A warehouse stores long, flat cartons in high racks. Two people now pick them from a truck and a separate work platform. It needs one automated guided vehicle that carries a rider up to the shelf, helps him lift cartons on to a pallet that travels with him, and puts the full pallet into a rack on either side.

It runs indoors on flat concrete. The rider must be protected from falling. A power cut, a stop or a burst hose must not drop the platform or a carton, and someone on the ground must be able to bring the rider down. This is a premium product: safety and function come before price.

| Target or limit | Value |
|---|---|
| Yearly volume | 5 |
| Load | one rider (120 kg with kit), 600 kg pallet load including the pallet, 30 kg carton |
| Pallet (given) | 2100 × 1300 × 150 mm, entered from a long side, openings 70 to 910 mm either side of its middle |
| Cartons | up to 2.1 × 1.2 m, 150 mm thick or more |
| Rider's floor, raised | at least 6.0 m |
| Rider's floor, lowered | at most 0.65 m |
| Time to full height | at most 2 min |
| Size when travelling | at most 5.0 × 2.7 × 3.5 m |
| Empty mass | at most 6.5 t |
| Travel speed | at least 0.8 m/s |
| Width between racks (given) | 6.0 m |
| Pallet set down | at least 150 mm clear of the vehicle's side |
| Carton's centre reached, abreast of the rider | at least 1.4 m beyond the vehicle's side |
| Supply (given) | 48 V; 4 h between charges |

The designer's answer:

### What has to go up

Rider, pallet, carton and the machinery that handles them all rise together. I estimate 2.7 t on the legs, and 0.65 t more for the legs' own share: 3.35 t, or 33 kN. The worst case is a full pallet held out beside the raised deck.

### A scissor whose legs grow

A mast at one end would carry 2.7 t about 2 m from its face. An ordinary scissor fits under the deck, but its feet draw together as it rises. With arms of 3.47 m, two layers reach 6 m at 56°, on feet only 1.9 m apart under a 4.3 m deck. Three layers of 160 mm arms stand on 2.9 m, but stack so high that the lowered deck comes to about 0.72 m.

So each leg telescopes instead. The pivots stay 3460 mm apart, and each leg grows from 3473 to 7473 mm in two strokes of 2000. The deck rises from 544 mm to 6.86 m.

The stages are steel tubes: 130 × 130 with 4 mm walls, 160 × 160 with 6 mm, and a 200 × 190 sleeve with 4 mm. Milled acetal frames guide them, nearly 800 mm apart at full stroke. Crossing legs are pinned at their middle stages. When shut, the sleeves cover that crossing, so each has a long slot for the pin.

The foot pins' line crosses the steering axes 10 mm above the axles. Most of the load therefore goes straight down into the wheels.

### Flat legs cannot start themselves

With equal strokes, a cylinder needs F = W × L / 2z, where z is the height between the pins.

- Lowered, z is 305 mm: 33 kN × 3473 / 610 = 188 kN.
- After 50 mm of stroke, z is 893 mm: 66 kN.

A 100 mm bore at 220 bar gives 172 kN, which is too little for the first case and 2.6 times the second. A larger bore would need more oil for the whole lift, to serve its first half metre.

Instead, a lever at each end pushes the platform up by 0.58 m. Its two 63 mm rams give 68 kN each on a 150 mm arm. At the rollers, 869 mm out, that is 23 kN a lever, or 47 kN against 33 kN.

### Keeping the deck level and up

The crossed legs alone would let the deck shift lengthwise. Only equal strokes prevent that, so each leg has its own flow valve and position sensor. A seat valve screwed into each cylinder shuts without power and holds that leg's oil, even if its hose bursts. A pull at the rear switches in a standby battery for a level descent.

### Wheels that also go sideways

In a 6 m aisle the vehicle must turn its pallet in the middle and then creep sideways to the rack. Two steered wheels at one end, with fixed wheels at the other, would need room to manoeuvre, so all four wheels are driven and steer through 200°.

- **Drive:** 220 N m on a 125 mm radius gives 1.76 kN a wheel, 7.0 kN in all. Rolling resistance at 2% of about 6.0 t takes 1.2 kN.
- **Steering:** 80 N m through 100:20 teeth gives 400 N m. Scrubbing a 90 mm tyre under 14.7 kN takes about 0.6 × 14.7 kN × 90/4 mm = 198 N m.
- **Brakes:** 8 N m × 30 on each wheel stops the loaded vehicle at 1.3 m/s².

### An arm that never lifts itself

An arm with horizontal joints would hold 30 kg × 9.81 × 2.6 m = 765 N m for the carton alone. Here the three arm joints are vertical, so their motors only accelerate the load, and a ball screw hoist lifts it. The links of 730, 540 and 1830 mm reach 3.1 m. The arm's mast hangs down almost to the deck and must stay inside the shut gates, so a last link of 1530 mm would leave a carton's centre only 1.1 m beyond the vehicle's side. The longer arm still folds over the pallet's middle, with its elbow at 136° of 140°.

When those brakes stop the loaded vehicle, the stretched arm puts 450 kg m × 1.3 = 585 N m on the shoulder, whose brake holds 6 × 120 = 720 N m. The elbow sees 345 of 500 N m, and the wrist 195 of 400. With no pallet load the vehicle stops harder, and all three rise by about a tenth. Rolling resistance at 2% adds another 0.2 m/s². At 1.6 m/s² the elbow's and wrist's brakes still hold, but the shoulder sees 450 × 1.6 = 720 N m, all that its brake has, and needs a stronger one.

The gripper's 72 cups, about 46 mm inside the lip, need only 5 kPa of vacuum to hold 30 kg twice over. The blower is fed ahead of the safety contactors and the vacuum valves open without power, so a stop leaves the carton held.

### Putting the pallet away on either side

Fixed side forks would serve one side only. To serve the other, the vehicle would have to come down and turn round, 5.0 m across its corners. So the forks point along the vehicle, lift 120 mm, swivel 90° either way and cross the deck on rails.

600 kg at 1340 mm from the swivel is 7.9 kN m. The slew drive holds 8 kN m, which leaves nothing for the bracket and frame. A second bearing 738 mm above it turns the moment into a couple, about 11 kN from the pallet alone. A closed steel box takes that load down to the carriage.

Turning needs about 450 N m, and 260 more on a 1.5° tilt; the drive gives 900.

### Made five at a time

At five a year, tooling for castings or mouldings would not pay. Structural parts are laser-cut plate, folded sheet and sawn hollow section, mostly S355, welded, and then painted or, for the two inner leg stages, galvanised. Pivot bores are finished in line after welding. Rail seats are welded on 2 mm over thickness and then faced. The outer sleeve is folded in two halves and welded. Main pins are turned 42CrMo4, 60 mm, in bronze bushes. Gearmotors, cylinders, slewing rings, rails, fork arms and all electronics but the coil driver boards are bought.

### Leads up a growing leg

Four 11 mm risers climb the inner legs. Each runs over a sheave on the middle stage and back to the sleeve, so one run grows as the other shrinks and the length stays constant. The 165 mm sheave bends them at 7.5 diameters. The legs' hoses and leads, risers included, leave each pod through its top and arch to the leg.

### Assembly and service

1. Weld and bore the chassis; fit levers, battery, tank and valves.
2. Build the legs round their cylinders, pin the pairs, add the sleeves, and lower the scissor on to the chassis.
3. Fit the wheel modules from below.
4. Crane on the platform, then mount the pallet handler, column and arm.

For work underneath, a prop at each end swings up and catches the raised lever.

### Check against the brief

| Target | Verdict |
|---|---|
| Five a year | met: no hard tooling |
| Loads | missed: with the pallet out, one front wheel is near its limit; the crossing pin's estimated 215 MPa is under the 237 allowed by less than a tenth, and its weld's fatigue life isn't worked out; to be tested once the wheels are stronger |
| Pallet | met: tines lie 440 to 840 mm from its middle |
| Cartons, 150 mm | met: the cups come down to 111 mm above the pallet |
| Floor raised / lowered | met: 6.86 m / 0.55 m |
| Time to height | met by calculation: about 75 s at 100 mm/s of deck or 30 mm/s of stroke |
| Size | met: 4.48 × 2.40 × 3.10 m |
| Mass | met on estimate: 5.3 t, at most 5.7 t; to be weighed |
| Speed | met: 1.0 m/s |
| Aisle | met: turning pallet and parked arm together span about 5.05 m with the gripper turned lengthwise; aslant, it would make 5.4 m |
| Pallet clearance | met: 190 mm from the corner guards |
| Carton reach | met: 0.77 + 1.83 − 1.20 = 1.40 m, either side, with the mast's pivot 0.77 m from the vehicle's middle and its carriage about 25 mm inside the shut gates |
| 48 V, 4 h | 48 V met; 300 Ah allows 2.9 kW on average at 80% discharge; to be tested |
| Holding the platform, and rescue | provided; to be tested |
| Holding the carton | partly missed: held through a stop, but a dead battery or a broken feed stops the blower, and then only non-return valves hold the carton, for as long as it seals. The blower needs a standby battery on the platform. For a burst hose, each suction bar needs its own non-return valve and vacuum tank, with no hose between, and a release valve that stays shut without power, or the carton could not be let go; leak tests on real cartons must size battery and tank |
| Fall protection | partly missed |

Weak spots I accept or must still close:

- **Rider's bay:** it is open towards the pallet for about 1.6 m between the closed gates, and the deck beyond has no side rails. The rider needs a harness, on a line from the column too short to pass the gates' ends, and the deck must not rise until it is clipped on. How the line keeps clear of the arm's mast, and what tells the safety controller that it is clipped on, have to be worked out. Some sites ask for rails of 1.1 m, so the top rail is 1.12 m above the floor and the gates' rail 1.10 m; 50 mm lower, both would miss it.
- **Pallet held out:** the centre of mass of what the legs carry moves to an estimated 0.6 m from the middle, or over 0.7 m if the arm is parked on the same side, with the front top pins at 0.78 m. One wheel then takes an estimated 2.3 t of its 2.5 t, and nearly all of it if the forks are also shifted fully to the front. Without suspension, a poor floor could use up that margin. So the safety controller lets the pallet out only with the arm parked on the far side, and keeps the arm's brakes shut until the forks are back. The wheels and their bearings need a higher rating, worked out for the worst floor allowed.
- **Crossing pin:** with the usual 1.5 against yield, S355 allows 355 / 1.5 = 237 MPa. With the pallet out, a middle stage of 4 mm wall would see an estimated 300 MPa at the pin's welded doubler. The 6 mm wall raises the section modulus from 123 to 176 cm³, which leaves 300 × 123 / 176 = 210 MPa, or about 215 with the wall's own weight. That is close for an estimate, and leaves out the notch at the weld. The weld's fatigue life has to be worked out, and the wall or doubler strengthened if it falls short. This then needs a strain and fatigue test.
- **Leg play:** 1.5 mm over 0.79 m lets each sliding joint tilt by 1.9 mm per metre, so the raised deck will sway. How far, with the arm stretched or a pallet out, has to be worked out; if it is too much, the guides must be milled to each tube's measured size.
- **Traction leads:** they flex at an estimated 3.8 diameters. They are highly flexible cables, and are inspected at each service. Even such cables usually need about 7.5 when they keep moving, so the pods need a wider loop or thinner leads.
- **Smaller pallets:** the forks do not close far enough for the openings of a 1200 mm pallet.

The model that follows does not have the stronger wheels and shoulder brake, the easier bends for the traction leads, the harness with its interlock, or the battery, tanks and valves that hold a carton. Its release waits for both steps:

1. Work out the wheels and their bearings for the worst floor allowed, and strengthen them to suit. Settle the shoulder's brake, the traction leads, the crossing pin's weld and the legs' play as well.
2. Add what keeps rider and carton from falling, and pass every test named above.

design.py (build123d, millimetres) builds the pieces and their assembly, and ends with product, the parts list, where each made piece names the folder of its shop programs. Its other words: bodies: what moves as one, the first standing still; joins: how the copies of a body hold; joints: a tree, each at 0 in the pose drawn; stops: copies that meet at the end of a range; loops: pins that close a linkage; couples: gears, screws, belts and cables; rolls: how it runs on the floor; cables: drawn only; order: each copy with the way it comes from, and how far; show: about six seconds of the product at work; along: threaded on before the wire is fixed; carries: the load of its use; yearly: how many are made in a year; spec: the ratings, loads, sizes and flows of such a product; drives: what moves each axis; tools: tool points with their payload; tolerances: datums, sizes and fits that matter, by piece. Part 1 of 8:

FILE: design.py
"""Man-aboard picking AGV: telescopic scissor lift, vacuum arm and a side-reaching load handler.
x runs across the vehicle, y along it with the rider's end at +y. Flat plates are sketched about the datum of their own assembly."""
from math import acos, asin, atan2, cos, degrees, dist, hypot, pi, radians, sin, sqrt, tan

from build123d import *


# Vehicle
HALF_W, HALF_L, CORNER = 1118, 2148, 110
PIVOT_Y, FOOT_Z, TOP_Z = 1730, 135, 440  # the legs' foot pins and top pins
SIDES = (-1, 1)
CORNERS = [(sx, sy) for sy in SIDES for sx in SIDES]
UP, DOWN, RIGHT, LEFT, REAR, FRONT = (0, 0, 1), (0, 0, -1), (1, 0, 0), (-1, 0, 0), (0, 1, 0), (0, -1, 0)


# Hole patterns
def square(dx, dy, x=0, y=0):
    return [(x + sx * dx, y + sy * dy) for sx, sy in CORNERS]


def ring(d, count, start=0):
    return [(d / 2 * cos(radians(start + 360 * k / count)), d / 2 * sin(radians(start + 360 * k / count))) for k in range(count)]


def spaced(length, count):
    return [length * (k / (count - 1) - 0.5) for k in range(count)]


def at_z(z, spots):
    return [(x, y, z) for x, y in spots]


def at_y(y, spots):
    return [(x, y, z) for x, z in spots]


def at_x(x, spots):
    return [(x, y, z) for y, z in spots]


# Screws: pitch, clearance hole, cap head, button head, key, and the nut's flats and height
PITCH = {3: 0.5, 4: 0.7, 5: 0.8, 6: 1, 8: 1.25, 10: 1.5, 12: 1.75, 16: 2, 18: 1, 22: 1.5}
CLEAR = {3: 3.4, 4: 4.5, 5: 5.5, 6: 6.6, 8: 9, 10: 11, 12: 13.5, 16: 17.5}
CAP_HEAD = {3: 5.5, 5: 8.5, 6: 10, 8: 13, 10: 16, 12: 18, 16: 24}
BUTTON_HEAD = {4: 7.6, 5: 9.5, 6: 10.5, 8: 14}
KEY = {3: 2.5, 4: 3, 5: 4, 6: 5, 8: 6, 10: 8, 12: 10, 16: 14}
NUT = {5: (8, 4.7), 6: (10, 5.2), 8: (13, 6.8), 12: (18, 10.8), 16: (24, 14.8)}
WELD_FLANGE, WELD_HOLE = {6: 17}, {6: 8.5}  # small weld nuts have a flange and a pilot
PRESS, PLAY, SLIP = 0.06, 0.06, 0.04  # on the diameter: bearing rings, pins and pilots, keyed shafts
BUSH_PRESS, BUSH_CLOSES = 0.09, 0.07  # a bronze bush's bore closes by so much as it is pressed in
DOWEL, DOWEL_HOLE = (8, 20), 7.98  # ISO 2338 m6, driven in
NIPPLE, FLAT_NIPPLE, GREASE_HOLE = (6, 1), (16, 1.5), 4  # thread and pitch of DIN 71412 and DIN 3404 grease nipples
TUBE_PLAY = 1.5  # of a hollow section in the cut-out that it is welded into
END_CAP, END_TAP = (40, 6), 20  # the cap on a pin's or shaft's end, and the depth of its M8 thread

# Materials and finishes
S355, S235, DC01, C45, CRMO = "structural steel S355", "mild steel S235", "steel DC01", "steel C45", "alloy steel 42CrMo4"
SHAFTING = "hardened shaft steel"
STAINLESS, ALU, ALU_SHEET, BRONZE, ACETAL = "stainless steel 304", "aluminium 6061-T6", "aluminium 5052-H32", "phosphor bronze", "acetal (POM)"
GREY, DARK, RED, BLACK, SILVER, ZINC = "#585956 paint", "#353535 paint", "#e61a1f paint", "#1c1c1c paint", "#c4c5c6 paint", "zinc steel"

# Chassis
BELLY, FLOOR_Z, CHASSIS_Z, NOSE_Z = 60, 70, 300, 352
GIRDER_X, GIRDER_T, GIRDER_END = 440, 20, 2138
WALL_T, LID_T = 10, 3
BULKHEAD_Y, TIE_Y, BAY_X = 1000, 2108, 350
BAY_NOTCH = (1545, 1635)  # for the starter lever's tie
CABLE_PORT, CABLE_PORT_D = (2045, 145), 110  # y and z of the way from each end bay to its pods
RAM_PORT, SMALL_PORT = (1110, 165), 24
SILL = (140, 140, 8)
BATTERY_LID_SCREWS = [(sx * (GIRDER_X + GIRDER_T / 2), y) for sx in SIDES for y in spaced(1800, 4)]
BAY_LID_SCREWS = square(BAY_X + WALL_T / 2, 200, y=1280)
NOSE_LID_SCREWS = square(BAY_X + WALL_T / 2, 145, y=1945)
PUMP_HATCH, PUMP_HATCH_Y, PUMP_HATCH_SCREWS = (520, 480), -130, square(272, 252)
NOSE_Y, NOSE_MID, NOSE_SPACER = 2156, 213, 35
NOSE_SCREWS, NOSE_FACE_SCREWS = square(420, 70), square(335, 95)
RESCUE_AT = (-150, 40)  # the battery's isolator in the front nose, the lowering pull in the rear one
BUTTON_PLATE_SCREWS = square(50, 110)
GROUND_BUTTONS = [(0, 70), (0, 0), (0, -60)]
BUTTON_HOLE = 22.5  # IEC 60947-5-1 panel cut-out

# Bought equipment in the bays: size and places
EQUIPMENT = {"Battery": ((790, 600, 190), [(0, -690)]), "Pump unit": ((640, 190, 190), [(0, -260)]), "Oil tank": ((790, 1100, 190), [(0, 435)]),
             "Valve block": ((260, 240, 130), [(-130, 1340)]), "Contactor box": ((200, 160, 110), [(-170, -1280)]), "Converter": ((200, 120, 70), [(170, -1280)]),
             "Safety controller": ((200, 110, 100), [(-170, -1480)]), "Navigation computer": ((200, 150, 70), [(170, -1465)]),
             "Standby battery": ((150, 100, 95), [(205, -1110)]), "Servo drive": ((200, 260, 80), square(170, 1840))}
EAR_T, EAR = 4, 12
FILLER_AT, SEAT_COILS, FLOW_COILS = (-180, -485), [(x, -65) for x in spaced(180, 4)], [(x, -10) for x in spaced(200, 5)]  # on the tank, and on the valve block
BOARD, BOARD_T, SPACER = (100, 70), 1.6, 10
BOARD_HOLES = square(45, 30)
CHANNELS, OUTPUT_Y, INPUT_Y, SUPPLY_PLUG, PLUG_H = (-17, -1, 15, 31), 24, 28, (-37.5, -19), 10  # the board's plugs
VALVE_BOARDS = [(190, 1300), (190, 1420)]  # for the seat valves in the block, and for the holding valves in the legs
CHARGE_AT, CHARGE_SCREWS, CHARGE_PORT = (0, -1130), square(95, 45), 64  # contacts under the floor

# Wheel pods, about the steering axis
POD_X, POD_HALF, POD_FRONT, POD_TOP = 784, 294, 250, 296
POD_SIDE, POD_END, POD_CHAMFER = 334, GIRDER_END - PIVOT_Y, 168
POD_ROOT = GIRDER_X + GIRDER_T - POD_X
POD_SEAM, POD_BEND = 212, 12
POD_COVER_SCREWS, POD_COVER_SIDE_SCREW, POD_COVER_Z = (-250, 90), 120, 260
LIGHT_X, LIGHT_LENGTH, LIGHT_Z, LIGHT_GUARD_Z, LIGHT_SCREWS = -85, 450, 158, 100, (-190, 190)
GUARD_Z, GUARD_SCREWS, GUARD_SHIFT = 60, [(-70, 160), (70, 160)], 12
SCANNER_Y, SCANNER_H, SCANNER_PORT_Z = 148, 154, 100  # its axis stands outside the pod's side and the light bars, and sees along both
GUARD_LINE, GUARD_TOP = [(97, 10), (62, 150), (30, 210)], 145  # the guard ends under the scanner's window
POD_LID, POD_LID_SCREWS = (185, (-118, -96, 168, 190), 18), [(x, y) for x in (-120, 120) for y in (-109, 181)]  # half width, folds, height
LEAD_CLAMP_AT = (-120, 365)  # where the traction motor's lead starts its loop
SCANNER_TAPS = (5, at_z(0, [(-30, 0), (30, 0)]), UP, 10)
POD_PORT, POD_PORT_D, POD_FLOOR_T, HOSE_LOOP_Z = (-230, 170), 64, 12, 352  # hoses and leads arch from this port in the pod's top to the yoke's
REST_AT, REST, REST_SHIM = (-184, 250), (60, 25), 3  # the platform's four rests, shimmed level

# Steered wheel modules
WHEEL_D, WHEEL_W = 250, 90
AXLE_Z = WHEEL_D / 2
MOTOR_SHAFT, MOTOR_KEYWAY = 22, (6, 2.8)  # DIN 6885
MODULE, GEAR_TEETH, PINION_TEETH, BACKLASH = 3, 100, 20, 0.25
STEER_Y = -MODULE * (GEAR_TEETH + PINION_TEETH) / 2
GEAR_Z, GEAR_T, SHELF_Z, PINION_W = 256, 15, 244, 18
FORK_X, FORK_T = 50, 20
FORK_SCREWS = [(FORK_X + FORK_T / 2, y) for y in (-65, -25, 25, 65)]
RIB_SCREWS = [(122, -25), (122, 25)]
TRACTION_SCREWS = square(62, 62, y=AXLE_Z)
TERMINALS_X, TERMINALS_H = 165, 92  # the middle of the traction motor's terminal box, and its lid from the axle
GEAR_CLAMP_AT, GEAR_CLAMP_ANGLE, LEAD_Z = (122, 62), -25, GEAR_Z - 30  # where the lead's loop ends under the gear; mirrored at two corners
POD_CLAMP_RISE = POD_TOP - NOSE_SPACER - GEAR_Z  # the pod's clamp hangs on a spacer like the noses', so that the loop lies below the gear's teeth
STEER_SCREWS = square(36, 36, y=STEER_Y)
SLEW_INNER_TAPS = (10, at_z(POD_TOP, ring(145, 6)), DOWN, 20)
SLEW_OUTER_TAPS = (8, at_z(GEAR_Z + GEAR_T, ring(215, 6, 30)), UP, 18)
SLEW_INNER_DOWELS, SLEW_OUTER_DOWELS = ring(145, 2, 90), ring(215, 2)  # they fix the gears' centre distance
HUB_TAPS = (10, at_x(10, ring(70, 5)), RIGHT, 24)

# Starter levers, about their pivot
LEVER_AT, LEVER_X, LEVER_LENGTH, LEVER_SWING = (1110, 255), 400, 880, 55
LEVER_TIE_Y, LEVER_LUG, LEVER_GAP = 480, (510, -85), 40
CLEVIS = LEVER_GAP + 2 * WALL_T + 1  # with end play
ROLLER_D, ROLLER_TOUCH_Z = 90, TOP_Z  # the rollers lie 1 under the platform's frame when it is on its rests
LEVER_REST = degrees(asin((ROLLER_TOUCH_Z - ROLLER_D / 2 - LEVER_AT[1]) / LEVER_LENGTH))
RAM_AT = (1165, 115)


def on_lever(spot, angle):
    """y and z of a point of the rear lever."""
    c, s = cos(radians(angle)), sin(radians(angle))
    return LEVER_AT[0] + spot[0] * c - spot[1] * s, LEVER_AT[1] + spot[0] * s + spot[1] * c


RAM_RUN, RAM_RISE = (on_lever(LEVER_LUG, LEVER_REST)[k] - RAM_AT[k] for k in (0, 1))
RAM_LENGTH = hypot(RAM_RUN, RAM_RISE)
RAM_STROKE, RAM_OUT = 125, round(dist(on_lever(LEVER_LUG, LEVER_SWING), RAM_AT) - RAM_LENGTH, 2)  # a ram's own end stop halts its lever at LEVER_SWING
RAM_SPARE = RAM_STROKE - RAM_OUT  # so far the rams are from closed when the platform is on its rests
LEVER_TIE, STARTED = (60, 60, 4), 50  # the stroke of the legs' stages at which they take the platform off the levers
PROP_AT, PROP_LENGTH, PROP_LIP, PROP_X = (1715, 392), 345, (410, -16), BAY_X - 0.5 - WALL_T / 2  # service props
MAIN_PIN, LEVER_PIN, RAM_PIN = 60, 40, 25  # each is turned PLAY under size
PIN_SCREWS = {MAIN_PIN: (8, 42), LEVER_PIN: (6, 28), RAM_PIN: (6, 21)}  # size and radius of the two screws in each pin's flange
PIN_FLANGE_T, MAIN_EYE, MAIN_BUSH, MOTOR_PILOT, LARGE_PILOT = 6, MAIN_PIN + 0.3, 70, 68, 110

# Legs, about the foot pin, y along the leg; the face towards the crossing leg is +x
LEG_LENGTH = hypot(2 * PIVOT_Y, TOP_Z - FOOT_Z)
LEG_ANGLE = degrees(atan2(TOP_Z - FOOT_Z, 2 * PIVOT_Y))
LEG_X = {"outer": 1000, "inner": 780}
STROKE, OVER_TRAVEL = 2000, 10  # of each stage, and what its cylinder has to spare at either end
REPHASING = OVER_TRAVEL + 5  # so near to closed, a valve joins the cylinder's trapped oil to its main chamber
FOOT_TUBE, MIDDLE_TUBE, SLEEVE = (130, 130, 4), (160, 160, 6), (200, 190, 4)  # height, width, wall; the stages are EN 10219 sections
YOKE_BEAM, YOKE_ARM_T = (80, 160, 8), 20
YOKE_ARM_SCREWS, YOKE_BEAM_SCREWS = [(205, 0), (335, -50), (335, 50)], (-90, 90)  # they close the holes by which the welding jig holds a yoke
YOKE_HALF, PIVOT_SHIM = POD_HALF + 5, 3  # the pivots have 3.5 a side to spare, and are shimmed when the legs are in
FOOT_START, FOOT_END = 395, 3190
MIDDLE_START, MIDDLE_END = 468, 3285
SLEEVE_START, SLEEVE_END = 543, 3365
FLANGE_T, GUIDE_T, COLLAR_T, RETAINER_T, PLUG_T = 15, 20, 8, 6, 20
GUIDE_PLAY, SEAM_RELIEF = 1.5, (36, 3)  # across the width and the height, for the tubes' tolerance; diameter and depth of the way for their weld beads
YOKE_SCREWS, PLUG_PORT_D = square(48, 48), 34  # a socket reaches the fittings
PLUG_PORTS, HOLDING_PORT = [(-38, 0), (38, 0)], (0, 38)  # for the hose's elbow and the sensor's plug, and for the holding valve
YOKE_PORT_X = {"outer": LEG_X["outer"] - POD_X - POD_PORT[0], "inner": POD_X + POD_PORT[0] - LEG_X["inner"]}  # in line with the pod's port
MIDDLE_SCREWS, SLEEVE_SCREWS = square(55, 94), square(70, 115)
FOOT_END_SCREWS, STAGE_SCREWS = square(54, 54), square(42, 42)
BARREL_D, STAGE_D, ROD_D, STAGE_HEAD = 115, 80, 60, 30  # the lift cylinder: the ring between bore and stage has the rod's area
CROSS_PIN, CROSS_PIN_L, SLOT, SLOT_END = 50, 53, 84, LEG_LENGTH / 2 + 8
CROSS_GAP = LEG_X["outer"] - LEG_X["inner"] - MIDDLE_TUBE[1]
DOUBLER, DOUBLER_HOLES, CROSS_BOSS, CROSS_BUSH = (500, 76, 15), [(-200, 0), (200, 0)], 74, 58
CROSS_FOOT = DOUBLER[2] + 1  # the pin's foot fills its doubler's bore, and its shoulder takes the bush's end
CROSS_BUSH_L = CROSS_GAP - CROSS_FOOT - 0.5
CROSS_BOSS_L = CROSS_BUSH_L - DOUBLER[2] - 1
SLOT_RIB_T, RECESS_DEPTH, RECESS_END = 8, 3, SLOT_END + (DOUBLER[0] - DOUBLER[1]) / 2  # the slot runs on under its rib, for the doubler
SLOT_RIB_HOLES = [(x, side * 63) for x in (900, 1780) for side in SIDES]  # they hold it down for milling
CROSS_GROOVE, CROSS_LOCK = (42, 7.5), 9  # two dog points run in the pin's groove, so far from the boss's root
LUG_T, LUG_R, SLEEVE_LUG_X = 20, 65, 60
JIG_HOLE = 7  # holds a lug or plate for boring and welding
DECK_LUG_X = SLEEVE_LUG_X + LUG_T + 5
BRACE_TUBE, BRACE_Z, BRACE_MID, BRACE_HALF, BRACE_PAD_T = (40, 40, 3), 400, 875, 675, 8
DUCT, DUCT_SPAN, DUCT_Z = (50, 25, 2), (720, 3100), 55
# The risers run up a trough on the middle stage, over a sheave and back to the sleeve's mouth: one run grows by as much as the other shrinks
TROUGH, TROUGH_X, TROUGH_DROP, TROUGH_END = (186, 46, 2), -170, 32, 2890  # the outside of its web, and its middle below the leg's
TROUGH_START = MIDDLE_START - FLANGE_T - GUIDE_T - COLLAR_T
SHEAVE_D, SHEAVE_Y, RISER_X, RISER_D, GROOVE_W = 165, 2790, (-139, -154), 11, 12.2  # the risers bend at 7.5 diameters
SHEAVE_SEAT = TROUGH_X + TROUGH[2] + WALL_T
RISER_BOX, RISER_BOX_AT, RISER_SCREWS, RISER_PAD_T = (100, 100, 52), (60, 605), [(0, -30), (0, 30)], 8  # below the leg's middle, and along it
GLAND_T, GLAND_SCREWS = 10, [(sum(RISER_X) / 2, z) for z in (-31, 31)]  # it grips the risers at the yoke
SHOE_RAIL, SHOE_RAIL_X, SHOE_RAIL_SPAN = (25, 5), -113.5, (850, 2950)  # a strip on the duct carries the trough's far end
SHOE_T, SHOE_PLAY, SHOE_HOLE, SHOE_SCREWS = 15, 0.75, 7.5, [(-148, -10), (-148, 16)]

# Platform
FRAME_Z, DECK_Z, DECK_TOP = 441, 541, 544
SKIRT_T, SKIRT_Z, SKIRT_END = 4, 316, 1970
INSIDE_X, INSIDE_Y = HALF_W - SKIRT_T, HALF_L - SKIRT_T
KERB_Z = {-1: 556, 1: 640}
LONG_BEAM, END_BEAM, JOIST, FLAT_JOIST, STRINGER, EDGE_BAR = (100, 80, 6), (100, 100, 6), (60, 80, 4), (80, 30, 3), (40, 40, 3), (10, 50)
END_BEAM_Y, JOIST_Y, RIDER_JOIST_Y, PAD_JOIST_Y, STRINGER_X = 1930, 750, 1170, 1595, (660, 870)
BEAM_PORT_Y, JOIST_PORT_X, JOIST_PORT_Z, DECK_PORT, PORT_D = -1500, 300, 495, (0, -1440), 44
GATE_SENSOR_AT, SENSOR_LEAD_Z = (1086, 850), 478
SKIRT_SCREWS = [(y + side * 34, DECK_Z - EDGE_BAR[1] / 2) for y in (-1870, -1124, 380, 1870) for side in SIDES] + [(1590, DECK_Z - EDGE_BAR[1] / 2)]
STEP, STEP_SCREW = (1040, 1390, 335, 385), (1590, 365)  # the foothold in each side skirt, and a blanking screw beside it
CORNER_FRAME = Plane((HALF_W - CORNER / 2, HALF_L - CORNER / 2, 0), x_dir=(1, -1, 0), z_dir=UP)
CORNER_SCREWS = square(40, 55, y=470)
FLOOR_X, FLOOR_Y, FLOOR_T, MESH, MESH_BAR = 1060, 470, 3, (90, 150), 9
FLOOR_SCREWS = [(x, y) for x in (25, 1035) for y in (495, 1300)] + [(300, 2115), (900, 2115)]
TREAD_Y, DECK_NUT_T = -1950, 6
TREAD_SCREWS = [(x, -2100) for x in spaced(1900, 6)]
TRACK_PLATE, TRACK_PLATE_SCREWS = (-1850, -1365), square(940, 210, y=-1605) + square(280, 210, y=-1605)
TRACK_RIB_X, TRACK_RIB_END = (-1020, -560, -200, 0, 200, 560, 1020), -1830
COLUMN_Y, COLUMN_BASE = 1790, (340, 320, 20)
COLUMN_SCREWS = square(135, 115) + square(135, 40)

# Guard
RAIL_Z, KNEE_Z, POST, TOP_RAIL, KNEE_RAIL, MIDDLE_POST = 1625, 1110, (40, 40, 4), (60, 40, 3), (30, 30, 2), (120, 50, 3)
POST_X, POST_Y, MIDDLE_POST_Y = INSIDE_X - POST[0] / 2, 2010, 2115
SLOPE, SLOPE_FOOT_Y = 8.2, 1629  # the front post leans back
SLOPE_HEAD_Y = SLOPE_FOOT_Y + (RAIL_Z - DECK_TOP) * tan(radians(SLOPE))
TOP_RAIL_PATH = [(1084, SLOPE_HEAD_Y - 20), (1084, 2025), (995, 2114), (-995, 2114), (-1084, 2025)]
KNEE_RAIL_PATH = [(POST_X - 10, POST_Y + 10), (POST_X, POST_Y + 20), (999, 2125), (MIDDLE_POST[0] / 2, 2125)]
PANEL_SCREW_Z, MIDDLE_POST_SCREWS = (720, 1120, 1500), square(45, 30, y=KNEE_Z)

# Gates: toe board, knee rail and hand rail fold up together
GATE_PIVOTS = {"toe board": (1565, 600), "knee rail": (1637, 1100), "hand rail": (1706, 1630)}
GATE_TUBE, TOE_TUBE, GATE_LENGTH, GATE_TAIL, GATE_RETURN, TOE_STUB = (40, 40, 2), (40, 80, 2), 1150, 28, 235, 200
GATE_PLATE_T, GATE_PLAY, GATE_FLOAT, COMB_PIN, COMB_FLOAT, GATE_POST_Y = 10, 0.1, 0.8, 12, 1, 106
GATE_PIN, GATE_BOSS, GATE_LUG_T, BUFFER, BUFFER_RISE = 25, 32, 25, (30, 15), 380
GATE_STEPS = [(y - GATE_PIVOTS["toe board"][0], z - GATE_PIVOTS["toe board"][1]) for y, z in GATE_PIVOTS.values()]
GATE_LEAN = -1.5  # raised, a gate stops short of upright, with 25 for fingers between toe board and knee rail
STRUT_BASE, STRUT_REACH, STRUT_X, STRUT_BARREL = (1665, 1528), 420, 1041.4, 250  # the gate's gas strut
GAS_RUN = GATE_PIVOTS["hand rail"][0] + STRUT_REACH * sin(radians(GATE_LEAN)) - STRUT_BASE[0]
GAS_RISE = GATE_PIVOTS["hand rail"][1] + STRUT_REACH * cos(radians(GATE_LEAN)) - STRUT_BASE[1]
GAS_LENGTH = hypot(GAS_RUN, GAS_RISE)
PALLET, PALLET_Y, CARTONS = (2100, 1300, 150), -410, (2080, 1180, 450)

# Column, about its axis
COLUMN, COLUMN_TOP, TRUNK = (200, 200, 8), 2370, (120, 180, 3)
COLUMN_FOOT = DECK_TOP + COLUMN_BASE[2]
NECK_D, NECK_BORE, NECK_BEARING_Z, NECK_BEARING_W, HEAD_Z, HEAD_TOP, HEAD = 120, 60, 2405, 29, 2480, 2805, (160, 160, 6)
NECK_SCREWS, SHOULDER_SCREWS, OUTPUT_SCREWS, SPINDLE_SCREWS = ring(92, 6), square(64, 64), ring(110, 8, 22.5), ring(80, 6)
SHOULDER_BORE, SPIGOT_H, FORK_SHIM = 56, 5, 2  # spigots centre the head on the neck and the plate on the gear; the shim sets the taper bearing
CABINET_X, CABINET_Y, CABINET_Z, CABINET_T, CABINET_NOTCH = 190, (100, 357), (1560, 2330), 3, (280, 1678)
CABINET_PORT_Z, CABINET_PORT_D, MOUNTING_PLATE, MOUNTING_Z = 1610, 64, (280, 640, 10), 2005
MOUNTED_DRIVES, MOUNTED_BOARD = [(0, -95), (0, 180)], (0, -275)
DOOR_SCREWS = [(side * 172, z) for side in SIDES for z in (1710, 1975, 2290)]
DISPLAY_AT, CONTROLS_AT, PENDANT_AT = (165, 2060), (165, 1930), (165, 1735)
DISPLAY_TAPS, PENDANT_TAPS = (5, at_z(0, square(40, 45)), UP, 11), (5, at_z(0, [(0, -60), (0, 60)]), UP, 11)
CONTROL_SCREWS, CONTROL_BUTTONS, BUTTON_ROOM, BACKING_T = square(46, 52), [(0, -28), (-24, 28), (24, 28)], 38, 5
FAN_AT, FAN_HOLE, FAN_SCREWS, KEY_SWITCH_AT, COLUMN_FACE_SCREWS = (287, 1975), 90, ring(104, 4, 45), (125, 1950), square(40, 60, y=1210)
ANTENNA_AT, BEACON_Y, BEACON_Z, HEAD_PORT_Z = (-110, 250), 135, 2955, 2700
BLOWER_Z, BLOWER_PORT_Z, FILTER_Z, BLOWER_SCREWS, FILTER_SCREWS = 915, 880, 960, square(55, 185), square(60, 115)
VALVE_SPOTS, EYE_Z, PIPE_AT, HOSE_PORT_Z = [(40, 795), (40, 680)], 2300, (20, 1270), 2250

# Arm: each link about its own axis, lying towards -y
LINK_1, LINK_2, GRIPPER_REACH, GRIPPER_ANGLE = 730, 540, 1830, -27
FORK, FORK_Z, FORK_SPAN = (50, 150, 6), (2490, 2835), (-800, -130)  # z of the two faces that look at each other
FORK_LOW, FORK_HIGH = FORK_Z[0] - FORK[0], FORK_Z[1] + FORK[0]
SHOULDER_PLATE_SCREWS, SHOULDER_PLATE_END = [(x, y) for x in (-40, 40) for y in (-154, -222, -290)], -310
CHAIN_PITCH, CHAIN_LINKS, CHAIN_PLATE, CHAIN_ROWS, SPROCKET_TEETH = 15.875, 62, 14.7, (-8.3, 8.3), 21  # ISO 606 10B-2
SPROCKET_D, SPROCKET_Z, SPROCKET_W = CHAIN_PITCH / sin(pi / SPROCKET_TEETH), 2441, 36
ELBOW_MOTOR_Y, MOTOR_SEAT_T = CHAIN_PITCH * (CHAIN_LINKS - SPROCKET_TEETH) / 2 - LINK_1, 15
FORK_PLATE_T, BELT_LID_Z, BELT_LID_END, BELT_LID_SCREWS = 10, 2434, -332, square(20, 72, y=-568)
SEAT_SCREWS, SEAT_SLIDE, FORK_PORT_Y = square(40, 82), 6, -516  # the motor's seat slides to tension the chain
HATCH, HATCH_Z, HATCH_SCREWS = (140, 270), 2663, square(79, 140) + [(-79, 0), (79, 0)]
AXIS_MOTOR_SCREWS, ELBOW_MOTOR_SCREWS, WRIST_MOTOR_SCREWS = square(36, 36), square(50, 50), ring(124, 6, 30)
BEARING_SCREWS, BEARING_FLANGE, BEARING_H = square(51, 51), (130, 15), 51  # ISO 3228 flange unit UCF 208
HOOP, HOOP_Y = (6, 100, 105, 40), -645  # wire, width, height, bend radius
JUNCTION_AT, JUNCTION_SCREWS = (-375, 2725), square(60, 40)
LINK_TUBE, LINK_Z, LINK_TAIL, HUB_D, HUB_L, SHAFT_D, CROSS_HOLE = (200, 80, 4), 2662.5, 45, 58, 70, 40, 11
HUB_SHIM = 3  # room to enter the fork, packed when the link is in
HUB_Z = (FORK_Z[0] + BEARING_H, FORK_Z[1] - BEARING_H - HUB_SHIM)
HUB_PIN, BALL_NUT_D, FOOT_BEARING_SEAT, LINK_NOTCH = 10, 40, 39.98, (60, 70, 15)
LINK_HOLES = square(190, 60, -LINK_2 / 2)
HUB_PIN_HOLE, LINK_END = HUB_PIN - 0.04, 30  # the link shaft's pins, reamed with its hubs, and its DIN 79 square
KEY_SIZE = (8, 7, 25)  # DIN 6885 A
MAST_X, MAST_Y, MAST_Z, MAST_T, MAST_SLOT, MAST_BAR_T, MAST_NUT_T, BRACKET_T = 70, (-220, -80), (600, 3000), 5, 40, 10, 10, 15
SCREW_Y, HOIST_MOTOR_Z, SCREW_FOOT_Z, NUT_Z, HOIST = -150, 2880, 820, 2300, (-1250, 150)
HOIST_SCREWS, NUT_SCREWS, TONGUE_SCREWS = square(48, 48), ring(51, 4, 45), [(-9, NUT_Z + 10), (9, NUT_Z + 10)]
FOOT_SCREW_Y, HOOD_SCREWS, HANDLE_Y, HANDLE_SCREW_Z = (SCREW_Y - 30, SCREW_Y + 30), [(SCREW_Y - 40, 2990), (SCREW_Y + 40, 2990)], -110, (1400, 1450)
HANDLE_FOOT = 25
FOOT_SHIM, MAST_HOOD = 3, (150, 180, 3)  # the screw's foot is shimmed into line; the hood is screwed to one side of the mast, and clears the other
HOOD_SHIFT = MAST_HOOD[0] / 2 - MAST_HOOD[2] - MAST_X
RAIL_LENGTH, BLOCK_LENGTH, BLOCK_H, RAIL_SEAT = 2090, 84, 36, 12  # size 25 profile rail
RAIL_SCREWS, BLOCK_SCREWS = spaced(2040, 35), square(17.5, 17.5)  # ISO 12090: 60 pitch
SEAT_STOCK = 2  # every rail seat is welded on so much thicker, and faced on the finished weldment
MAST_RAIL_X, MAST_RAIL_Z, HOIST_BLOCK_Z, CARRIAGE_T = 46, sum(MAST_Z) / 2, (2122, 2303), 15
CHAIN_STRIP_AT, CHAIN_STRIP_SCREWS = (-190, 2100), spaced(1140, 7)
CARRIAGE_Y = MAST_Y[0] - BLOCK_H
BOOM, BOOM_Z, BOOM_ROOT, BOOM_TIP = (70, 100, 4), 2220, CARRIAGE_Y - CARRIAGE_T, -GRIPPER_REACH - 80
WORM_SCREWS, WORM_END_SCREWS, BOOM_VALVE_Y = square(28, 50), [(-25, 0), (25, 0)], -385
BOOM_PORTS, BOOM_PORT_D, VALVE_PAD_T = (BOOM_VALVE_Y - 150, 230 - GRIPPER_REACH), 64, 10
VALVE_Z = BOOM_Z + BOOM[0] / 2 + VALVE_PAD_T
GRIPPER, GRIPPER_Z, BAR_X, BAR_H, CUP_Z, ELBOW_AT = (650, 1200, 6), 2160, 250, 40, 2055, (215, -540)
BAR_SCREWS, COVER_SCREWS, COVER_PORT_Z, GRIPPER_VALVE_Y, VACUUM_VALVE = square(40, 450) + square(40, 150), square(122, 150, y=-400), 2195, -360, (100, 70, 55)
COVER_PORT_D, NOSE_FACE_Y, CARTON_SENSOR_Z, CARTON_SENSOR_SCREWS = 50, -GRIPPER[1] / 2 - 39, 2130, [(-70, 0), (70, 0)]
CUP_STROKE = 35  # nothing rigid lies lower than this above the cups' lips

# Load handler: it lifts the pallet, swivels it to either side and crosses the deck to push it into the rack; its reach frame shifts the forks sideways
TRACK_Y, SEAT_T, BLOCK_X = (-1290, -1890), 10, 305
TRAVERSE = RAIL_LENGTH / 2 - BLOCK_X - BLOCK_LENGTH / 2
BOGIE_X, BUFFER_X = 290, RAIL_LENGTH / 2 - TRAVERSE  # the carriage's buffers meet their posts 14 before its blocks would meet the rails' stops
SEAT_TOP = DECK_TOP + SEAT_T
BOGIE_Z, BOGIE_T, BOGIE_TOP, HANDLER_BEAM = SEAT_TOP + BLOCK_H, 20, 770, (100, 200, 8)
BEAM_Z, BEAM_TOP = BOGIE_Z + HANDLER_BEAM[0] / 2, BOGIE_Z + HANDLER_BEAM[0]
BEAM_COVER, BEAM_COVER_SCREWS = (-1620, -1301), [(-1580, 664), (-1400, 664)]
FEED_PORT, SWIVEL_PORT_Y, TRAVERSE_PORT_X = (-1670, 632), -1340, 72  # in the beam's side, its top and the drive bogie
RACK_OFFSET, RACK_LENGTH, RACK_PITCH_Z, PINION_R = -45, 1860, 18, 60  # module 2, 60 teeth
RACK_W, RACK_BAR, RACK_SCREWS, RACK_SCREW_Z = 20, (25, 10), spaced(1750, 8), 8  # screwed from the side, under the teeth's roots
BOGIE_BUFFER, END_POST = (40, 35), (60, 80)
STOP_X, STOP_T = RAIL_LENGTH / 2 + 15, 12
STOP_SCREWS = [(side * STOP_X, y) for side in SIDES for y in (-10, 10)]
TRAVERSE_MOTOR = (-175, SEAT_TOP + RACK_PITCH_Z + PINION_R)
BOX_X, BOX_Y, BOX_Z, BOX_T, BOX_BEND, BOX_SHOULDER = 165, (-2128, -1900), (580, 1455), 5, 8, (-2031, 1347)
BOX_WALL_Y, BOX_DRIVES_Z, BOX_PORT_D = -2010, 1020, 64  # the face of the wall that closes the box's section and carries its drives
BOX_SCREWS = [(side * 141, 975 + z) for side in SIDES for z in spaced(680, 6)]
TOP_PLATE_Z, BOX_TOP_SCREWS, BRIDGE_SCREWS = 1480, [(-65, -2000), (65, -2000)], [(-65, -1765), (65, -1765)]
BRIDGE_X, BRIDGE_T, BRIDGE_COVER_T, BRIDGE_DOWEL, BRIDGE_DOWELS = 85, 20, 4, (16, 40), [(-65, -1930), (65, -1930)]
# The turret, about the swivel's axis: a disc on a slew drive, two shafts
SWIVEL_Y, SWIVEL, SWIVEL_BUSH, SWIVEL_GAP = -1750, 90, 44, 3
SLEW_BASE, SLEW_SEAT_T, SLEW_BORE, SLEW_H, SLEW_SCREWS, TURRET_SCREWS = (290, 146, 15), 15, 96, 75, square(128, 55), ring(200, 6, 30)
SLEW_Z = BEAM_TOP + SLEW_SEAT_T
TURRET_D, TURRET_T, SOCKET_DEPTH, TURRET_PORT, TURRET_JIG_HOLES = 270, 25, 12, (0, -22), square(50, 87)
TURRET_Z, TIE_Z = SLEW_Z + SLEW_H + TURRET_T, TOP_PLATE_Z - SWIVEL_GAP - TURRET_T  # the two faces that look at each other
GUIDE_SHAFT_D, GUIDE_SHAFTS, GUIDE_SHAFT_Z = 60, [(-90, 0), (90, 0)], (TURRET_Z - SOCKET_DEPTH, TIE_Z + SOCKET_DEPTH)
SHAFT_SOCKET = GUIDE_SHAFT_D + 0.1
GUIDE_HOUSING, GUIDE_BUSH, GUIDE_BUSH_L, GUIDE_BUSH_PLAY = (90, 50), 70, 22, 0.2  # two bushes in each, with grease between them
JACK_Y, JACK_SCREWS, HANDLER_LIFT = 45, [(-25, 0), (25, 0)], 120
COLLAR_Z = TIE_Z - HANDLER_LIFT - GUIDE_HOUSING[1]  # the upper housings meet the tie at the end of the lift
BRACKET_Z, BRACKET_PLATE_T, BRACKET_POST_Y, BRACKET_POST, BRACKET_ARM, BRACKET_STRUT = (835, 1380), 25, -1600, (80, 80, 4), (60, 60, 6), (50, 50, 3)
STRUT_FOOT, STRUT_HEAD = (BRACKET_POST[0] / 2, 880), (335, BRACKET_Z[1] - BRACKET_ARM[1])
HEAD_PLATE_Y, FRAME_Y, REACH_BEAM, REACH_BEAM_Z, REACH_BEAM_X, BEAM_END = -1305, -1220, (120, 120, 6), 1400, 1095, (120, 140)
REACH_RAIL_Y, SHELF_T, HOOD_X, HOOD_Y, HOOD_RIDGE, HOOD_EAVE_Z = -1205, 20, 347, (-1480, -1176), (140, 1588), 1497
SHELF_TOP = REACH_BEAM_Z + BLOCK_H
REACH_MOTOR = (60, REACH_BEAM_Z + RACK_PITCH_Z + PINION_R)
SKIRT_SCREW_Y, HOOD_SCREW_X, HOOD_POST_X, HOOD_END_SCREW_Z = (-1265, -1243), (-100, 100), -60, (1470, 1510, 1550)
FRAME_TUBE, FRAME_RAIL, FRAME_POST, FRAME_POST_X, FRAME_FOOT, FRAME_HEAD_X, MID_RAIL_Z = (60, 60, 4), (60, 60, 6), (100, 60, 3), 280, (800, 850), 1050, 1090
FRAME_HEAD_Z = REACH_BEAM_Z - SEAT_T - REACH_BEAM[1]
FRAME_LEAN = atan2(FRAME_HEAD_X - FRAME_FOOT[0], FRAME_HEAD_Z - FRAME_FOOT[1])
SILL_STRIP, SILL_STRIP_Z, STRIP_PLAY = (50, 8), {1: 820, -1: 850}, 0.2  # the forks' shanks bear on one, the guide rollers on the other
GUIDE_ROLLERS = [(side * 140, FRAME_Y - FRAME_RAIL[0] / 2 - SILL_STRIP[1] - STRIP_PLAY - ROLLER_D / 2) for side in SIDES]
FINGER_X, FINGER_T, FINGER_TRAVEL, SLIDE_H, FINGER_SCREWS, CAP_SCREWS = 640, 20, 150, 45, square(35, 18), square(40, 46)
SLIDE_SCREWS, SLIDE_Z = (-200, -150, -90, 90, 150, 200), MID_RAIL_Z + FRAME_RAIL[0] / 2
FORK_ARM, SHANK_Y, TINE_Z = (100, 30, 1100), FRAME_RAIL[0] / 2 + SILL_STRIP[1] + STRIP_PLAY, DECK_TOP + PALLET[2] - 22  # the tines lie under the pallet's boards
SHANK_SCREWS = [(x, SHANK_Y + FORK_ARM[1] / 2) for x in (-28, 28)]


# ---------------------------------------------------------------- Drawing aids

PIECES = {}
CUT = Mode.SUBTRACT


def made(name, material, finish):
    """Enters a piece that the shop makes in the parts list."""
    def enter(make):
        PIECES[name] = {"folder": make.__name__.removeprefix("make_"), "material": material, "finish": finish}
        return make
    return enter


def bought(name, what, finish, grams, taps=(), studs=(), **words):
    """Enters a bought unit; taps and studs are rows of size, places, direction and length."""
    threads = [{"male": male, "d": d, "pitch": PITCH[d], "from": list(spot), "to": list(Vector(spot) + Vector(way) * length)}
               for male, rows in ((False, taps), (True, studs)) for d, spots, way, length in rows for spot in spots]
    PIECES[name] = {"bought": what, "finish": finish, "grams": grams, **({"threads": threads} if threads else {}), **words}
    return lambda make: make


def rect(x0, x1, y0, y1, r=0, mode=Mode.ADD):
    with Locations(((x0 + x1) / 2, (y0 + y1) / 2)):
        RectangleRounded(abs(x1 - x0), abs(y1 - y0), r, mode=mode) if r else Rectangle(abs(x1 - x0), abs(y1 - y0), mode=mode)


def outline(*corners, mode=Mode.ADD):
    turn = sum(a[0] * b[1] - a[1] * b[0] for a, b in zip(corners, corners[1:] + corners[:1]))
    Polygon(*(corners if turn > 0 else corners[::-1]), align=None, mode=mode)


def both_sides(*corners):
    """An outline's corners, given for +x, with their mirror images."""
    return [*corners, *((-x, y) for x, y in corners[::-1])]


def discs(d, spots=((0, 0),), mode=Mode.ADD):
    with Locations(*spots):
        Circle(d / 2, mode=mode)


def holes(d, spots=((0, 0),)):
    discs(d, spots, CUT)


def thick(t):
    extrude(amount=t / 2, both=True)


def block(x0, x1, y0, y1, z0, z1, r=0, mode=Mode.ADD):
    with BuildSketch(Plane.XY.offset(min(z0, z1))) as plan:
        rect(x0, x1, y0, y1, r)
    extrude(plan.sketch, amount=abs(z1 - z0), mode=mode)


def rods(d, spots, way, length, mode=Mode.ADD):
    with Locations(*[Plane(spot, z_dir=way) for spot in spots]):
        Cylinder(d / 2, length, align=(Align.CENTER, Align.CENTER, Align.MIN), mode=mode)


def drill(d, spots, way, depth):
    rods(d, spots, way, depth, CUT)


def countersink(size, spots, way, depth):
    """Holes for ISO 10642 heads."""
    drill(CLEAR[size], spots, way, depth)
    with Locations(*[Plane(spot, z_dir=way) for spot in spots]):
        Cone(1.12 * size, CLEAR[size] / 2, 1.12 * size - CLEAR[size] / 2, align=(Align.CENTER, Align.CENTER, Align.MIN), mode=CUT)


def keyed_bore(d, width, depth, length):
    """A bore with its DIN 6885 keyway towards +x."""
    drill(d, [(0, 0, 0)], UP, length)
    block(0, d / 2 + depth, -width / 2, width / 2, 0, length, mode=CUT)


def lathe(*corners, mode=Mode.ADD):
    """Revolves a half section of (diameter, z) corners about z."""
    with BuildSketch(Plane.XZ) as half:
        outline(*[(d / 2, z) for d, z in corners])
    revolve(half.sketch, Axis.Z, mode=mode)


def bush(outer, inner, length, edge=0.5):
    h, e = length / 2, 2 * edge
    lathe((inner + e, -h), (outer - e, -h), (outer, edge - h), (outer, h - edge), (outer - e, h), (inner + e, h), (inner, h - edge), (inner, edge - h))


def pressed_bush(seat, bore, length):
    bush(seat + BUSH_PRESS, bore + BUSH_CLOSES, length)


def folded(path, t, r):
    """The section of a folded sheet: its middle line, thickness and inside radius."""
    path, edges, ends = [Vector(p) for p in path], [], []
    ways = [(b - a).normalized() for a, b in zip(path, path[1:])]
    lefts = [Vector(-w.Y, w.X) for w in ways]
    for side in SIDES:
        here = first = path[0] + lefts[0] * side * t / 2
        for k, corner in enumerate(path[1:-1]):
            turn = 1 if ways[k].cross(ways[k + 1]).Z > 0 else -1
            centre = corner - ways[k] * (r + t / 2) * tan(acos(ways[k].dot(ways[k + 1])) / 2) + lefts[k] * turn * (r + t / 2)
            arc = [centre - way.normalized() * turn * (r + t / 2 - side * turn * t / 2) for way in (lefts[k], lefts[k] + lefts[k + 1], lefts[k + 1])]
            edges += [Edge.make_line(here, arc[0]), Edge.make_three_point_arc(*arc)]
            here = arc[2]
        ends.append((first, path[-1] + lefts[-1] * side * t / 2))
        edges.append(Edge.make_line(here, ends[-1][1]))
    return Face(Wire.combine(edges + [Edge.make_line(a, b) for a, b in zip(*ends)])[0])


def fold(plane, path, t, r, low, high):
    """A folded sheet, from low to high along the plane's normal."""
    extrude(plane.offset(low) * folded(path, t, r), amount=high - low, dir=plane.z_dir)


ALONG_X, ALONG_Y, ALONG_Z = Plane.YZ, Plane.ZX, Plane.XY


def box_tube(size, low, high, plane=ALONG_Z, mitres=(0, 0)):
    """Stock hollow section (width, height, wall); a mitre moves that end along the axis with the width."""
    w, h, wall = size
    with BuildSketch(plane.offset(low - w)) as section:
        RectangleRounded(w, h, 2 * wall)
        RectangleRounded(w - 2 * wall, h - 2 * wall, wall, mode=CUT)
    extrude(section.sketch, amount=high - low + 2 * w)
    for end, mitre, keep in zip((low, high), mitres, (Keep.TOP, Keep.BOTTOM)):
        split(bisect_by=Plane(plane.z_dir * end, z_dir=plane.z_dir - plane.x_dir * tan(radians(mitre))), keep=keep)


def spur(module, teeth, backlash):
    """Involute teeth of 20 degrees, the first on +x."""
    pitch, angle = module * teeth / 2, radians(20)
    base, tip, root = pitch * cos(angle), pitch + module, pitch - 1.25 * module
    involute = lambda r: tan(acos(base / r)) - acos(base / r)
    half = lambda r: (pi * module / 2 - backlash) / (2 * pitch) + involute(pitch) - involute(max(r, base))
    spot = lambda r, a: (r * cos(a), r * sin(a), 0)
    start, edges = max(root, base), []
    radii = [start + (tip - start) * (k / 5) ** 1.5 for k in range(6)]
    for k in range(teeth):
        a, step = 2 * pi * k / teeth, 2 * pi / teeth
        for side in SIDES:
            edges.append(Edge.make_spline([Vector(spot(r, a + side * half(r))) for r in radii]))
            if root < base:
                edges.append(Edge.make_line(spot(root, a + side * half(root)), spot(base, a + side * half(base))))
        edges.append(Edge.make_three_point_arc(spot(tip, a - half(tip)), spot(tip, a), spot(tip, a + half(tip))))
        edges.append(Edge.make_three_point_arc(spot(root, a + half(root)), spot(root, a + step / 2), spot(root, a + step - half(root))))
    return Face(Wire.combine(edges)[0])


# ---------------------------------------------------------------- Standard parts

STANDARDS = {"Cap": "ISO4762", "Button": "ISO7380", "Sunk": "ISO10642"}


def make_screw(kind, d, length):
    shank, key = [(0, -length), (d - 1.2, -length), (d, 0.6 - length)], KEY[d] * (1 if kind == "Cap" else 0.8)
    wide = CAP_HEAD[d] if kind == "Cap" else BUTTON_HEAD[d] if kind == "Button" else 2.24 * d
    head = {"Cap": [(d, 0), (wide, 0), (wide, 0.9 * d), (wide - 0.2 * d, d), (0, d)],
            "Button": [(d, 0), (wide, 0), (wide, 0.1 * d), (1.45 * d, 0.35 * d), (d, 0.55 * d), (0, 0.55 * d)],
            "Sunk": [(d, -0.62 * d), (wide, 0), (0, 0)]}[kind]
    with BuildPart() as screw:
        lathe(*shank, *head)
        with BuildSketch(Plane.XY.offset(head[-1][1])):
            RegularPolygon(key / 2, 6, major_radius=False)
        extrude(amount=-0.4 * d, mode=CUT)
    return screw.part


def make_nut(d, flange=0):
    flats, height = NUT[d]
    with BuildPart() as nut:
        with BuildSketch():
            RegularPolygon(flats / 2, 6, major_radius=False)
        extrude(amount=height)
        if flange:
            rods(flange, [(0, 0, 0)], UP, 1)
            rods(WELD_HOLE[d], [(0, 0, 0)], DOWN, 2)
        drill(d, [(0, 0, -2)], UP, height + 2)
    return nut.part


def make_grommet(hole, wall):
    with BuildPart() as grommet:
        lathe((hole - 2, 2), (hole + 6, 2), (hole + 6, 0), (hole, 0), (hole, -wall), (hole + 1.4, -wall), (hole - 1, -wall - 3), (hole - 4, -wall - 3), (hole - 4, 1))
    return grommet.part


def dowel(d, length):
    with BuildPart() as pin:
        lathe((0, 0), (0.8 * d, 0), (d, 0.1 * d), (d, length - 0.1 * d), (0.8 * d, length), (0, length))
    return pin.part


@bought("Dowel", f"ISO2338 {DOWEL[0]}x{DOWEL[1]}", "steel", 8)
def make_dowel():
    return dowel(*DOWEL)

def nipple_thread(size, length):
    return [{"male": True, "d": size[0], "pitch": size[1], "from": [0, 0, 0], "to": [0, 0, -length]}]


@bought("Grease nipple", "grease nipple DIN 71412 A M6", ZINC, 3, threads=nipple_thread(NIPPLE, 5))
def make_grease_nipple():
    with BuildPart() as nipple:
        with BuildSketch():
            RegularPolygon(3.5, 6, major_radius=False)
        extrude(amount=3)
        lathe((0, -5), (NIPPLE[0], -5), (NIPPLE[0], 3), (4.6, 6), (6.5, 8), (4, 10.5), (0, 10.5))
    return nipple.part


@bought("Flat nipple", "grease nipple DIN 3404 M16x1.5", ZINC, 25, threads=nipple_thread(FLAT_NIPPLE, 7))
def make_flat_nipple():
    with BuildPart() as nipple:
        with BuildSketch():
            RegularPolygon(8.5, 6, major_radius=False)
        extrude(amount=4.5)
        lathe((0, -7), (FLAT_NIPPLE[0], -7), (FLAT_NIPPLE[0], 4.5), (10, 4.5), (10, 9), (16, 9), (16, 11), (0, 11))
    return nipple.part


def hex_spacer(flats, tap, stud):
    with BuildPart() as spacer:
        with BuildSketch():
            RegularPolygon(flats / 2, 6, major_radius=False)
        extrude(amount=tap[1][0][2])
        rods(*stud)
        drill(*tap)
    return spacer.part


SHOULDER_STUD = (10, [(0, 0, 0)], DOWN, 16)


def shoulder_screw(length):
    with BuildPart() as screw:
        lathe((0, -16), (9, -16), (10, -15.5), (10, 0), (COMB_PIN, 0), (COMB_PIN, length), (18, length), (18, length + 8), (16, length + 9), (0, length + 9))
        with BuildSketch(Plane.XY.offset(length + 9)):
            RegularPolygon(3, 6, major_radius=False)
        extrude(amount=-5, mode=CUT)
    return screw.part


@bought("Shoulder screw", "shoulder screw ISO 7379 12 x 16, thread lock", ZINC, 38, studs=[SHOULDER_STUD])
def make_shoulder_screw():
    return shoulder_screw(16)


# ---------------------------------------------------------------- Chassis

def pin_screws(d, centre=(0, 0)):
    return [(centre[0] + side * PIN_SCREWS[d][1], centre[1]) for side in SIDES]


def ear_holes(size, centre=(0, 0)):
    w, l, _ = size
    return square(w / 2 + EAR, l / 2 - 30, *centre) if w > 500 else [(centre[0] + side * (w / 2 + EAR), centre[1]) for side in SIDES]


@made("Girder", S355, GREY)
def make_girder():
    with BuildPart() as girder:
        with BuildSketch():
            rect(-GIRDER_END, GIRDER_END, BELLY, CHASSIS_Z)
            for d, (y, z) in ((MAIN_EYE, (PIVOT_Y, FOOT_Z)), (LEVER_PIN, LEVER_AT), (RAM_PIN, RAM_AT), (CABLE_PORT_D, CABLE_PORT)):
                holes(d, [(-y, z), (y, z)])
        thick(GIRDER_T)
        drill(6, [(y, CHASSIS_Z, 0) for x, y in BATTERY_LID_SCREWS if x > 0], FRONT, 16)
    return girder.part


@made("Chassis floor", S355, GREY)
def make_chassis_floor():
    with BuildPart() as floor:
        with BuildSketch():
            Rectangle(2 * GIRDER_X, 2 * (TIE_Y + WALL_T))
            holes(8, [hole for size, places in EQUIPMENT.values() for place in places for hole in ear_holes(size, place)])
            holes(3, [(u + x, v + y) for u, v in VALVE_BOARDS for x, y in BOARD_HOLES])
            holes(8, [(CHARGE_AT[0] + x, CHARGE_AT[1] + y) for x, y in CHARGE_SCREWS])
            holes(CHARGE_PORT, [CHARGE_AT])
            holes(16, [(0, y) for y in (-1700, 0, 1700)])  # drains
        thick(FLOOR_Z - BELLY)
    return floor.part


@made("Bulkhead", S355, GREY)
def make_bulkhead():
    with BuildPart() as plate:
        with BuildSketch():
            rect(-GIRDER_X, GIRDER_X, FLOOR_Z, CHASSIS_Z)
            for side in SIDES:
                rect(side * 40, side * 310, 170, 288, 20, CUT)
        thick(WALL_T)
    return plate.part


@made("End tie", S355, GREY)
def make_end_tie():
    step = BAY_X + WALL_T
    with BuildPart() as plate:
        with BuildSketch():
            outline(*both_sides((GIRDER_X, FLOOR_Z), (GIRDER_X, CHASSIS_Z), (step, CHASSIS_Z), (step, NOSE_Z)))
            rect(-320, 320, 110, 316, 20, CUT)
            holes(6, [(x, NOSE_MID + z) for x, z in NOSE_SCREWS + NOSE_FACE_SCREWS])
        thick(WALL_T)
    return plate.part


@made("Bay wall", S355, GREY)
def make_bay_wall():
    start, (near, far) = BULKHEAD_Y + WALL_T, BAY_NOTCH
    with BuildPart() as wall:
        with BuildSketch():
            outline((start, FLOOR_Z), (TIE_Y, FLOOR_Z), (TIE_Y, NOSE_Z), (far, NOSE_Z), (far, 218), (near, 218), (near, CHASSIS_Z), (start, CHASSIS_Z))
            outline(*[(PROP_AT[0] + y, z) for y, z in both_sides((55, NOSE_Z), (19, PROP_AT[1] + 15))])
            discs(50, [PROP_AT])
            holes(RAM_PIN, [PROP_AT])
            holes(CABLE_PORT_D, [CABLE_PORT])
            holes(SMALL_PORT, [RAM_PORT])
            for d, centre in ((LEVER_PIN, LEVER_AT), (RAM_PIN, RAM_AT)):
                holes(d, [centre])
                holes(PIN_SCREWS[d][0], pin_screws(d, centre))
        thick(WALL_T)
        for z, screws in ((CHASSIS_Z, BAY_LID_SCREWS), (NOSE_Z, NOSE_LID_SCREWS)):
            drill(5, [(y, z, 0) for x, y in screws if x > 0], FRONT, 13)
    return wall.part


@made("Sill", S355, GREY)
def make_sill():
    with BuildPart() as tube:
        box_tube(SILL, -BULKHEAD_Y, BULKHEAD_Y, ALONG_Y)
    return tube.part


@made("Sill cap", S355, GREY)
def make_sill_cap():
    with BuildPart() as cap:
        with BuildSketch():
            RectangleRounded(SILL[1] - 8, SILL[0] - 8, 12)
            holes(9, [(0, -45)])  # drain
        thick(6)
    return cap.part


@made("Battery lid", DC01, GREY)
def make_battery_lid():
    with BuildPart() as lid:
        with BuildSketch():
            RectangleRounded(2 * (GIRDER_X + GIRDER_T), 2 * (BULKHEAD_Y + WALL_T), 8)
            holes(CLEAR[6] + 0.9, BATTERY_LID_SCREWS)
            with GridLocations(0, 1700, 1, 2):
                SlotOverall(110, 28, mode=CUT)
            with Locations((0, PUMP_HATCH_Y)):
                RectangleRounded(*PUMP_HATCH, 15, mode=CUT)
            holes(4, [(x, PUMP_HATCH_Y + y) for x, y in PUMP_HATCH_SCREWS])
        thick(LID_T)
    return lid.part


@made("Pump hatch", DC01, GREY)
def make_pump_hatch():
    with BuildPart() as hatch:
        with BuildSketch():
            RectangleRounded(PUMP_HATCH[0] + 44, PUMP_HATCH[1] + 44, 10)
            holes(CLEAR[4], PUMP_HATCH_SCREWS)
        thick(2)
    return hatch.part


@made("Bay lid", DC01, GREY)
def make_bay_lid():
    with BuildPart() as lid:
        with BuildSketch():
            rect(-BAY_X - 12, BAY_X + 12, BULKHEAD_Y + WALL_T + 2, BAY_NOTCH[0] - 5, 8)
            holes(CLEAR[5], BAY_LID_SCREWS)
        thick(LID_T)
    return lid.part


@made("Nose lid", DC01, GREY)
def make_nose_lid():
    with BuildPart() as lid:
        with BuildSketch():
            rect(-BAY_X - 12, BAY_X + 12, BAY_NOTCH[1], NOSE_Y, 10)
            for side in SIDES:
                rect(side * (BAY_X - 2), side * (BAY_X + 20), BAY_NOTCH[1] - 10, PROP_AT[0] + 58, mode=CUT)
            holes(CLEAR[5], NOSE_LID_SCREWS)
        thick(LID_T)
    return lid.part


@made("Nose panel", DC01, GREY)
def make_nose_panel():
    root, face, half = TIE_Y + WALL_T + LID_T / 2, NOSE_Y - LID_T / 2, NOSE_Z - NOSE_MID - 1
    with BuildPart() as panel:
        fold(Plane.XY, [(-436, root), (-392, root), (-355, face), (355, face), (392, root), (436, root)], LID_T, LID_T, -half, half)
        with BuildSketch(Plane.XZ.offset(-NOSE_Y)):
            RectangleRounded(60, 190, 8)
            discs(WELD_HOLE[6], BUTTON_PLATE_SCREWS)
            discs(BUTTON_HOLE, [RESCUE_AT])
            discs(CLEAR[6], NOSE_FACE_SCREWS)
            with Locations((210, 0)), GridLocations(0, 16, 1, 13):
                SlotOverall(200, 7)
        extrude(amount=LID_T, mode=CUT)
        drill(CLEAR[6], at_y(TIE_Y, NOSE_SCREWS), REAR, 20)
    return panel.part


@made("Button plate", STAINLESS, "stainless steel")
def make_button_plate():
    with BuildPart() as plate:
        with BuildSketch():
            RectangleRounded(122, 245, 6)
            holes(BUTTON_HOLE, GROUND_BUTTONS)
            holes(CLEAR[6], BUTTON_PLATE_SCREWS)
        thick(2)
    return plate.part


BUTTON_THREAD = (22, [(0, 0, 0)], DOWN, 14)


@bought("Stop button", "emergency stop button 22 mm, two break contacts, 24 V 2 A", "#d01818 plastic", 70, studs=[BUTTON_THREAD])
def make_stop_button():
    with BuildPart() as button:
        lathe((0, -34), (19, -34), (19, -14), (22, -14), (22, 0), (44, 0), (44, 4), (24, 6), (24, 14), (40, 16), (40, 24), (30, 29), (0, 30))
    return button.part


@bought("Push button", "push button 22 mm, 24 V 2 A", "black plastic", 40, studs=[BUTTON_THREAD])
def make_push_button():
    with BuildPart() as button:
        lathe((0, -34), (19, -34), (19, -14), (22, -14), (22, 0), (34, 0), (34, 9), (25, 10), (25, 15), (0, 16))
    return button.part


@bought("Button nut", "ring nut M22x1.5", "black plastic", 5, taps=[(22, [(0, 0, 0)], DOWN, 6)])
def make_button_nut():
    with BuildPart() as nut:
        with BuildSketch():
            RegularPolygon(15, 6, major_radius=False)
            holes(22)
        extrude(amount=-6)
    return nut.part


NOSE_SPACER_TAP, NOSE_SPACER_STUD = (6, [(0, 0, NOSE_SPACER)], DOWN, 13), (6, [(0, 0, 0)], DOWN, 10)


@bought("Nose spacer", "hexagon spacer M6 x 35, male and female", ZINC, 24, [NOSE_SPACER_TAP], [NOSE_SPACER_STUD])
def make_nose_spacer():
    return hex_spacer(10, NOSE_SPACER_TAP, NOSE_SPACER_STUD)


ISOLATOR, ISOLATOR_DEPTH = "battery isolator 48 V 300 A, push to break, lockable, with the 300 A main fuse", 85
ISOLATOR_STUDS, KNOB_TAP = [(22, [(0, 0, 14)], DOWN, 14), (8, [(0, 0, 26)], DOWN, 12)], (8, [(0, 0, 14)], UP, 15)


@bought("Isolator", ISOLATOR, "black plastic", 900, studs=ISOLATOR_STUDS)
def make_isolator():
    with BuildPart() as switch:
        block(-32, 32, -35, 35, -ISOLATOR_DEPTH, 0, 5)
        for stud in ISOLATOR_STUDS:
            rods(*stud)
    return switch.part


@bought("Isolator knob", "mushroom knob 50 with M8 thread", "#d01818 plastic", 30, [KNOB_TAP])
def make_isolator_knob():
    with BuildPart() as knob:
        lathe((0, 14), (20, 14), (20, 26), (50, 29), (50, 35), (36, 41), (0, 42))
        drill(*KNOB_TAP)
    return knob.part


@bought("Lowering pull", "spring-return pull cable for emergency lowering, with knob and 22 mm panel bush", "#d01818 plastic", 300, studs=[BUTTON_THREAD])
def make_lowering_pull():
    with BuildPart() as pull:
        lathe((0, -60), (10, -60), (12, -14), (22, -14), (22, 0), (30, 0), (30, 3), (12, 4), (12, 26), (44, 30), (44, 36), (30, 41), (0, 42))
    return pull.part


def housing(size, fins=0):
    """A bought unit's case on its mounting ears."""
    w, l, h = size
    block(-w / 2 - 2 * EAR, w / 2 + 2 * EAR, -l / 2, l / 2, 0, EAR_T, 6)
    block(-w / 2, w / 2, -l / 2, l / 2, 0, h - 12, 8)
    for x in spaced(w - 30, fins) if fins else ():
        block(x - 2, x + 2, 10 - l / 2, l / 2 - 40, h - 12, h)
    block(-w / 3, w / 3, l / 2 - 32, l / 2 - 10, h - 12, h, 3)  # keyed sockets
    drill(CLEAR[8] + 1, at_z(0, ear_holes(size)), UP, EAR_T)
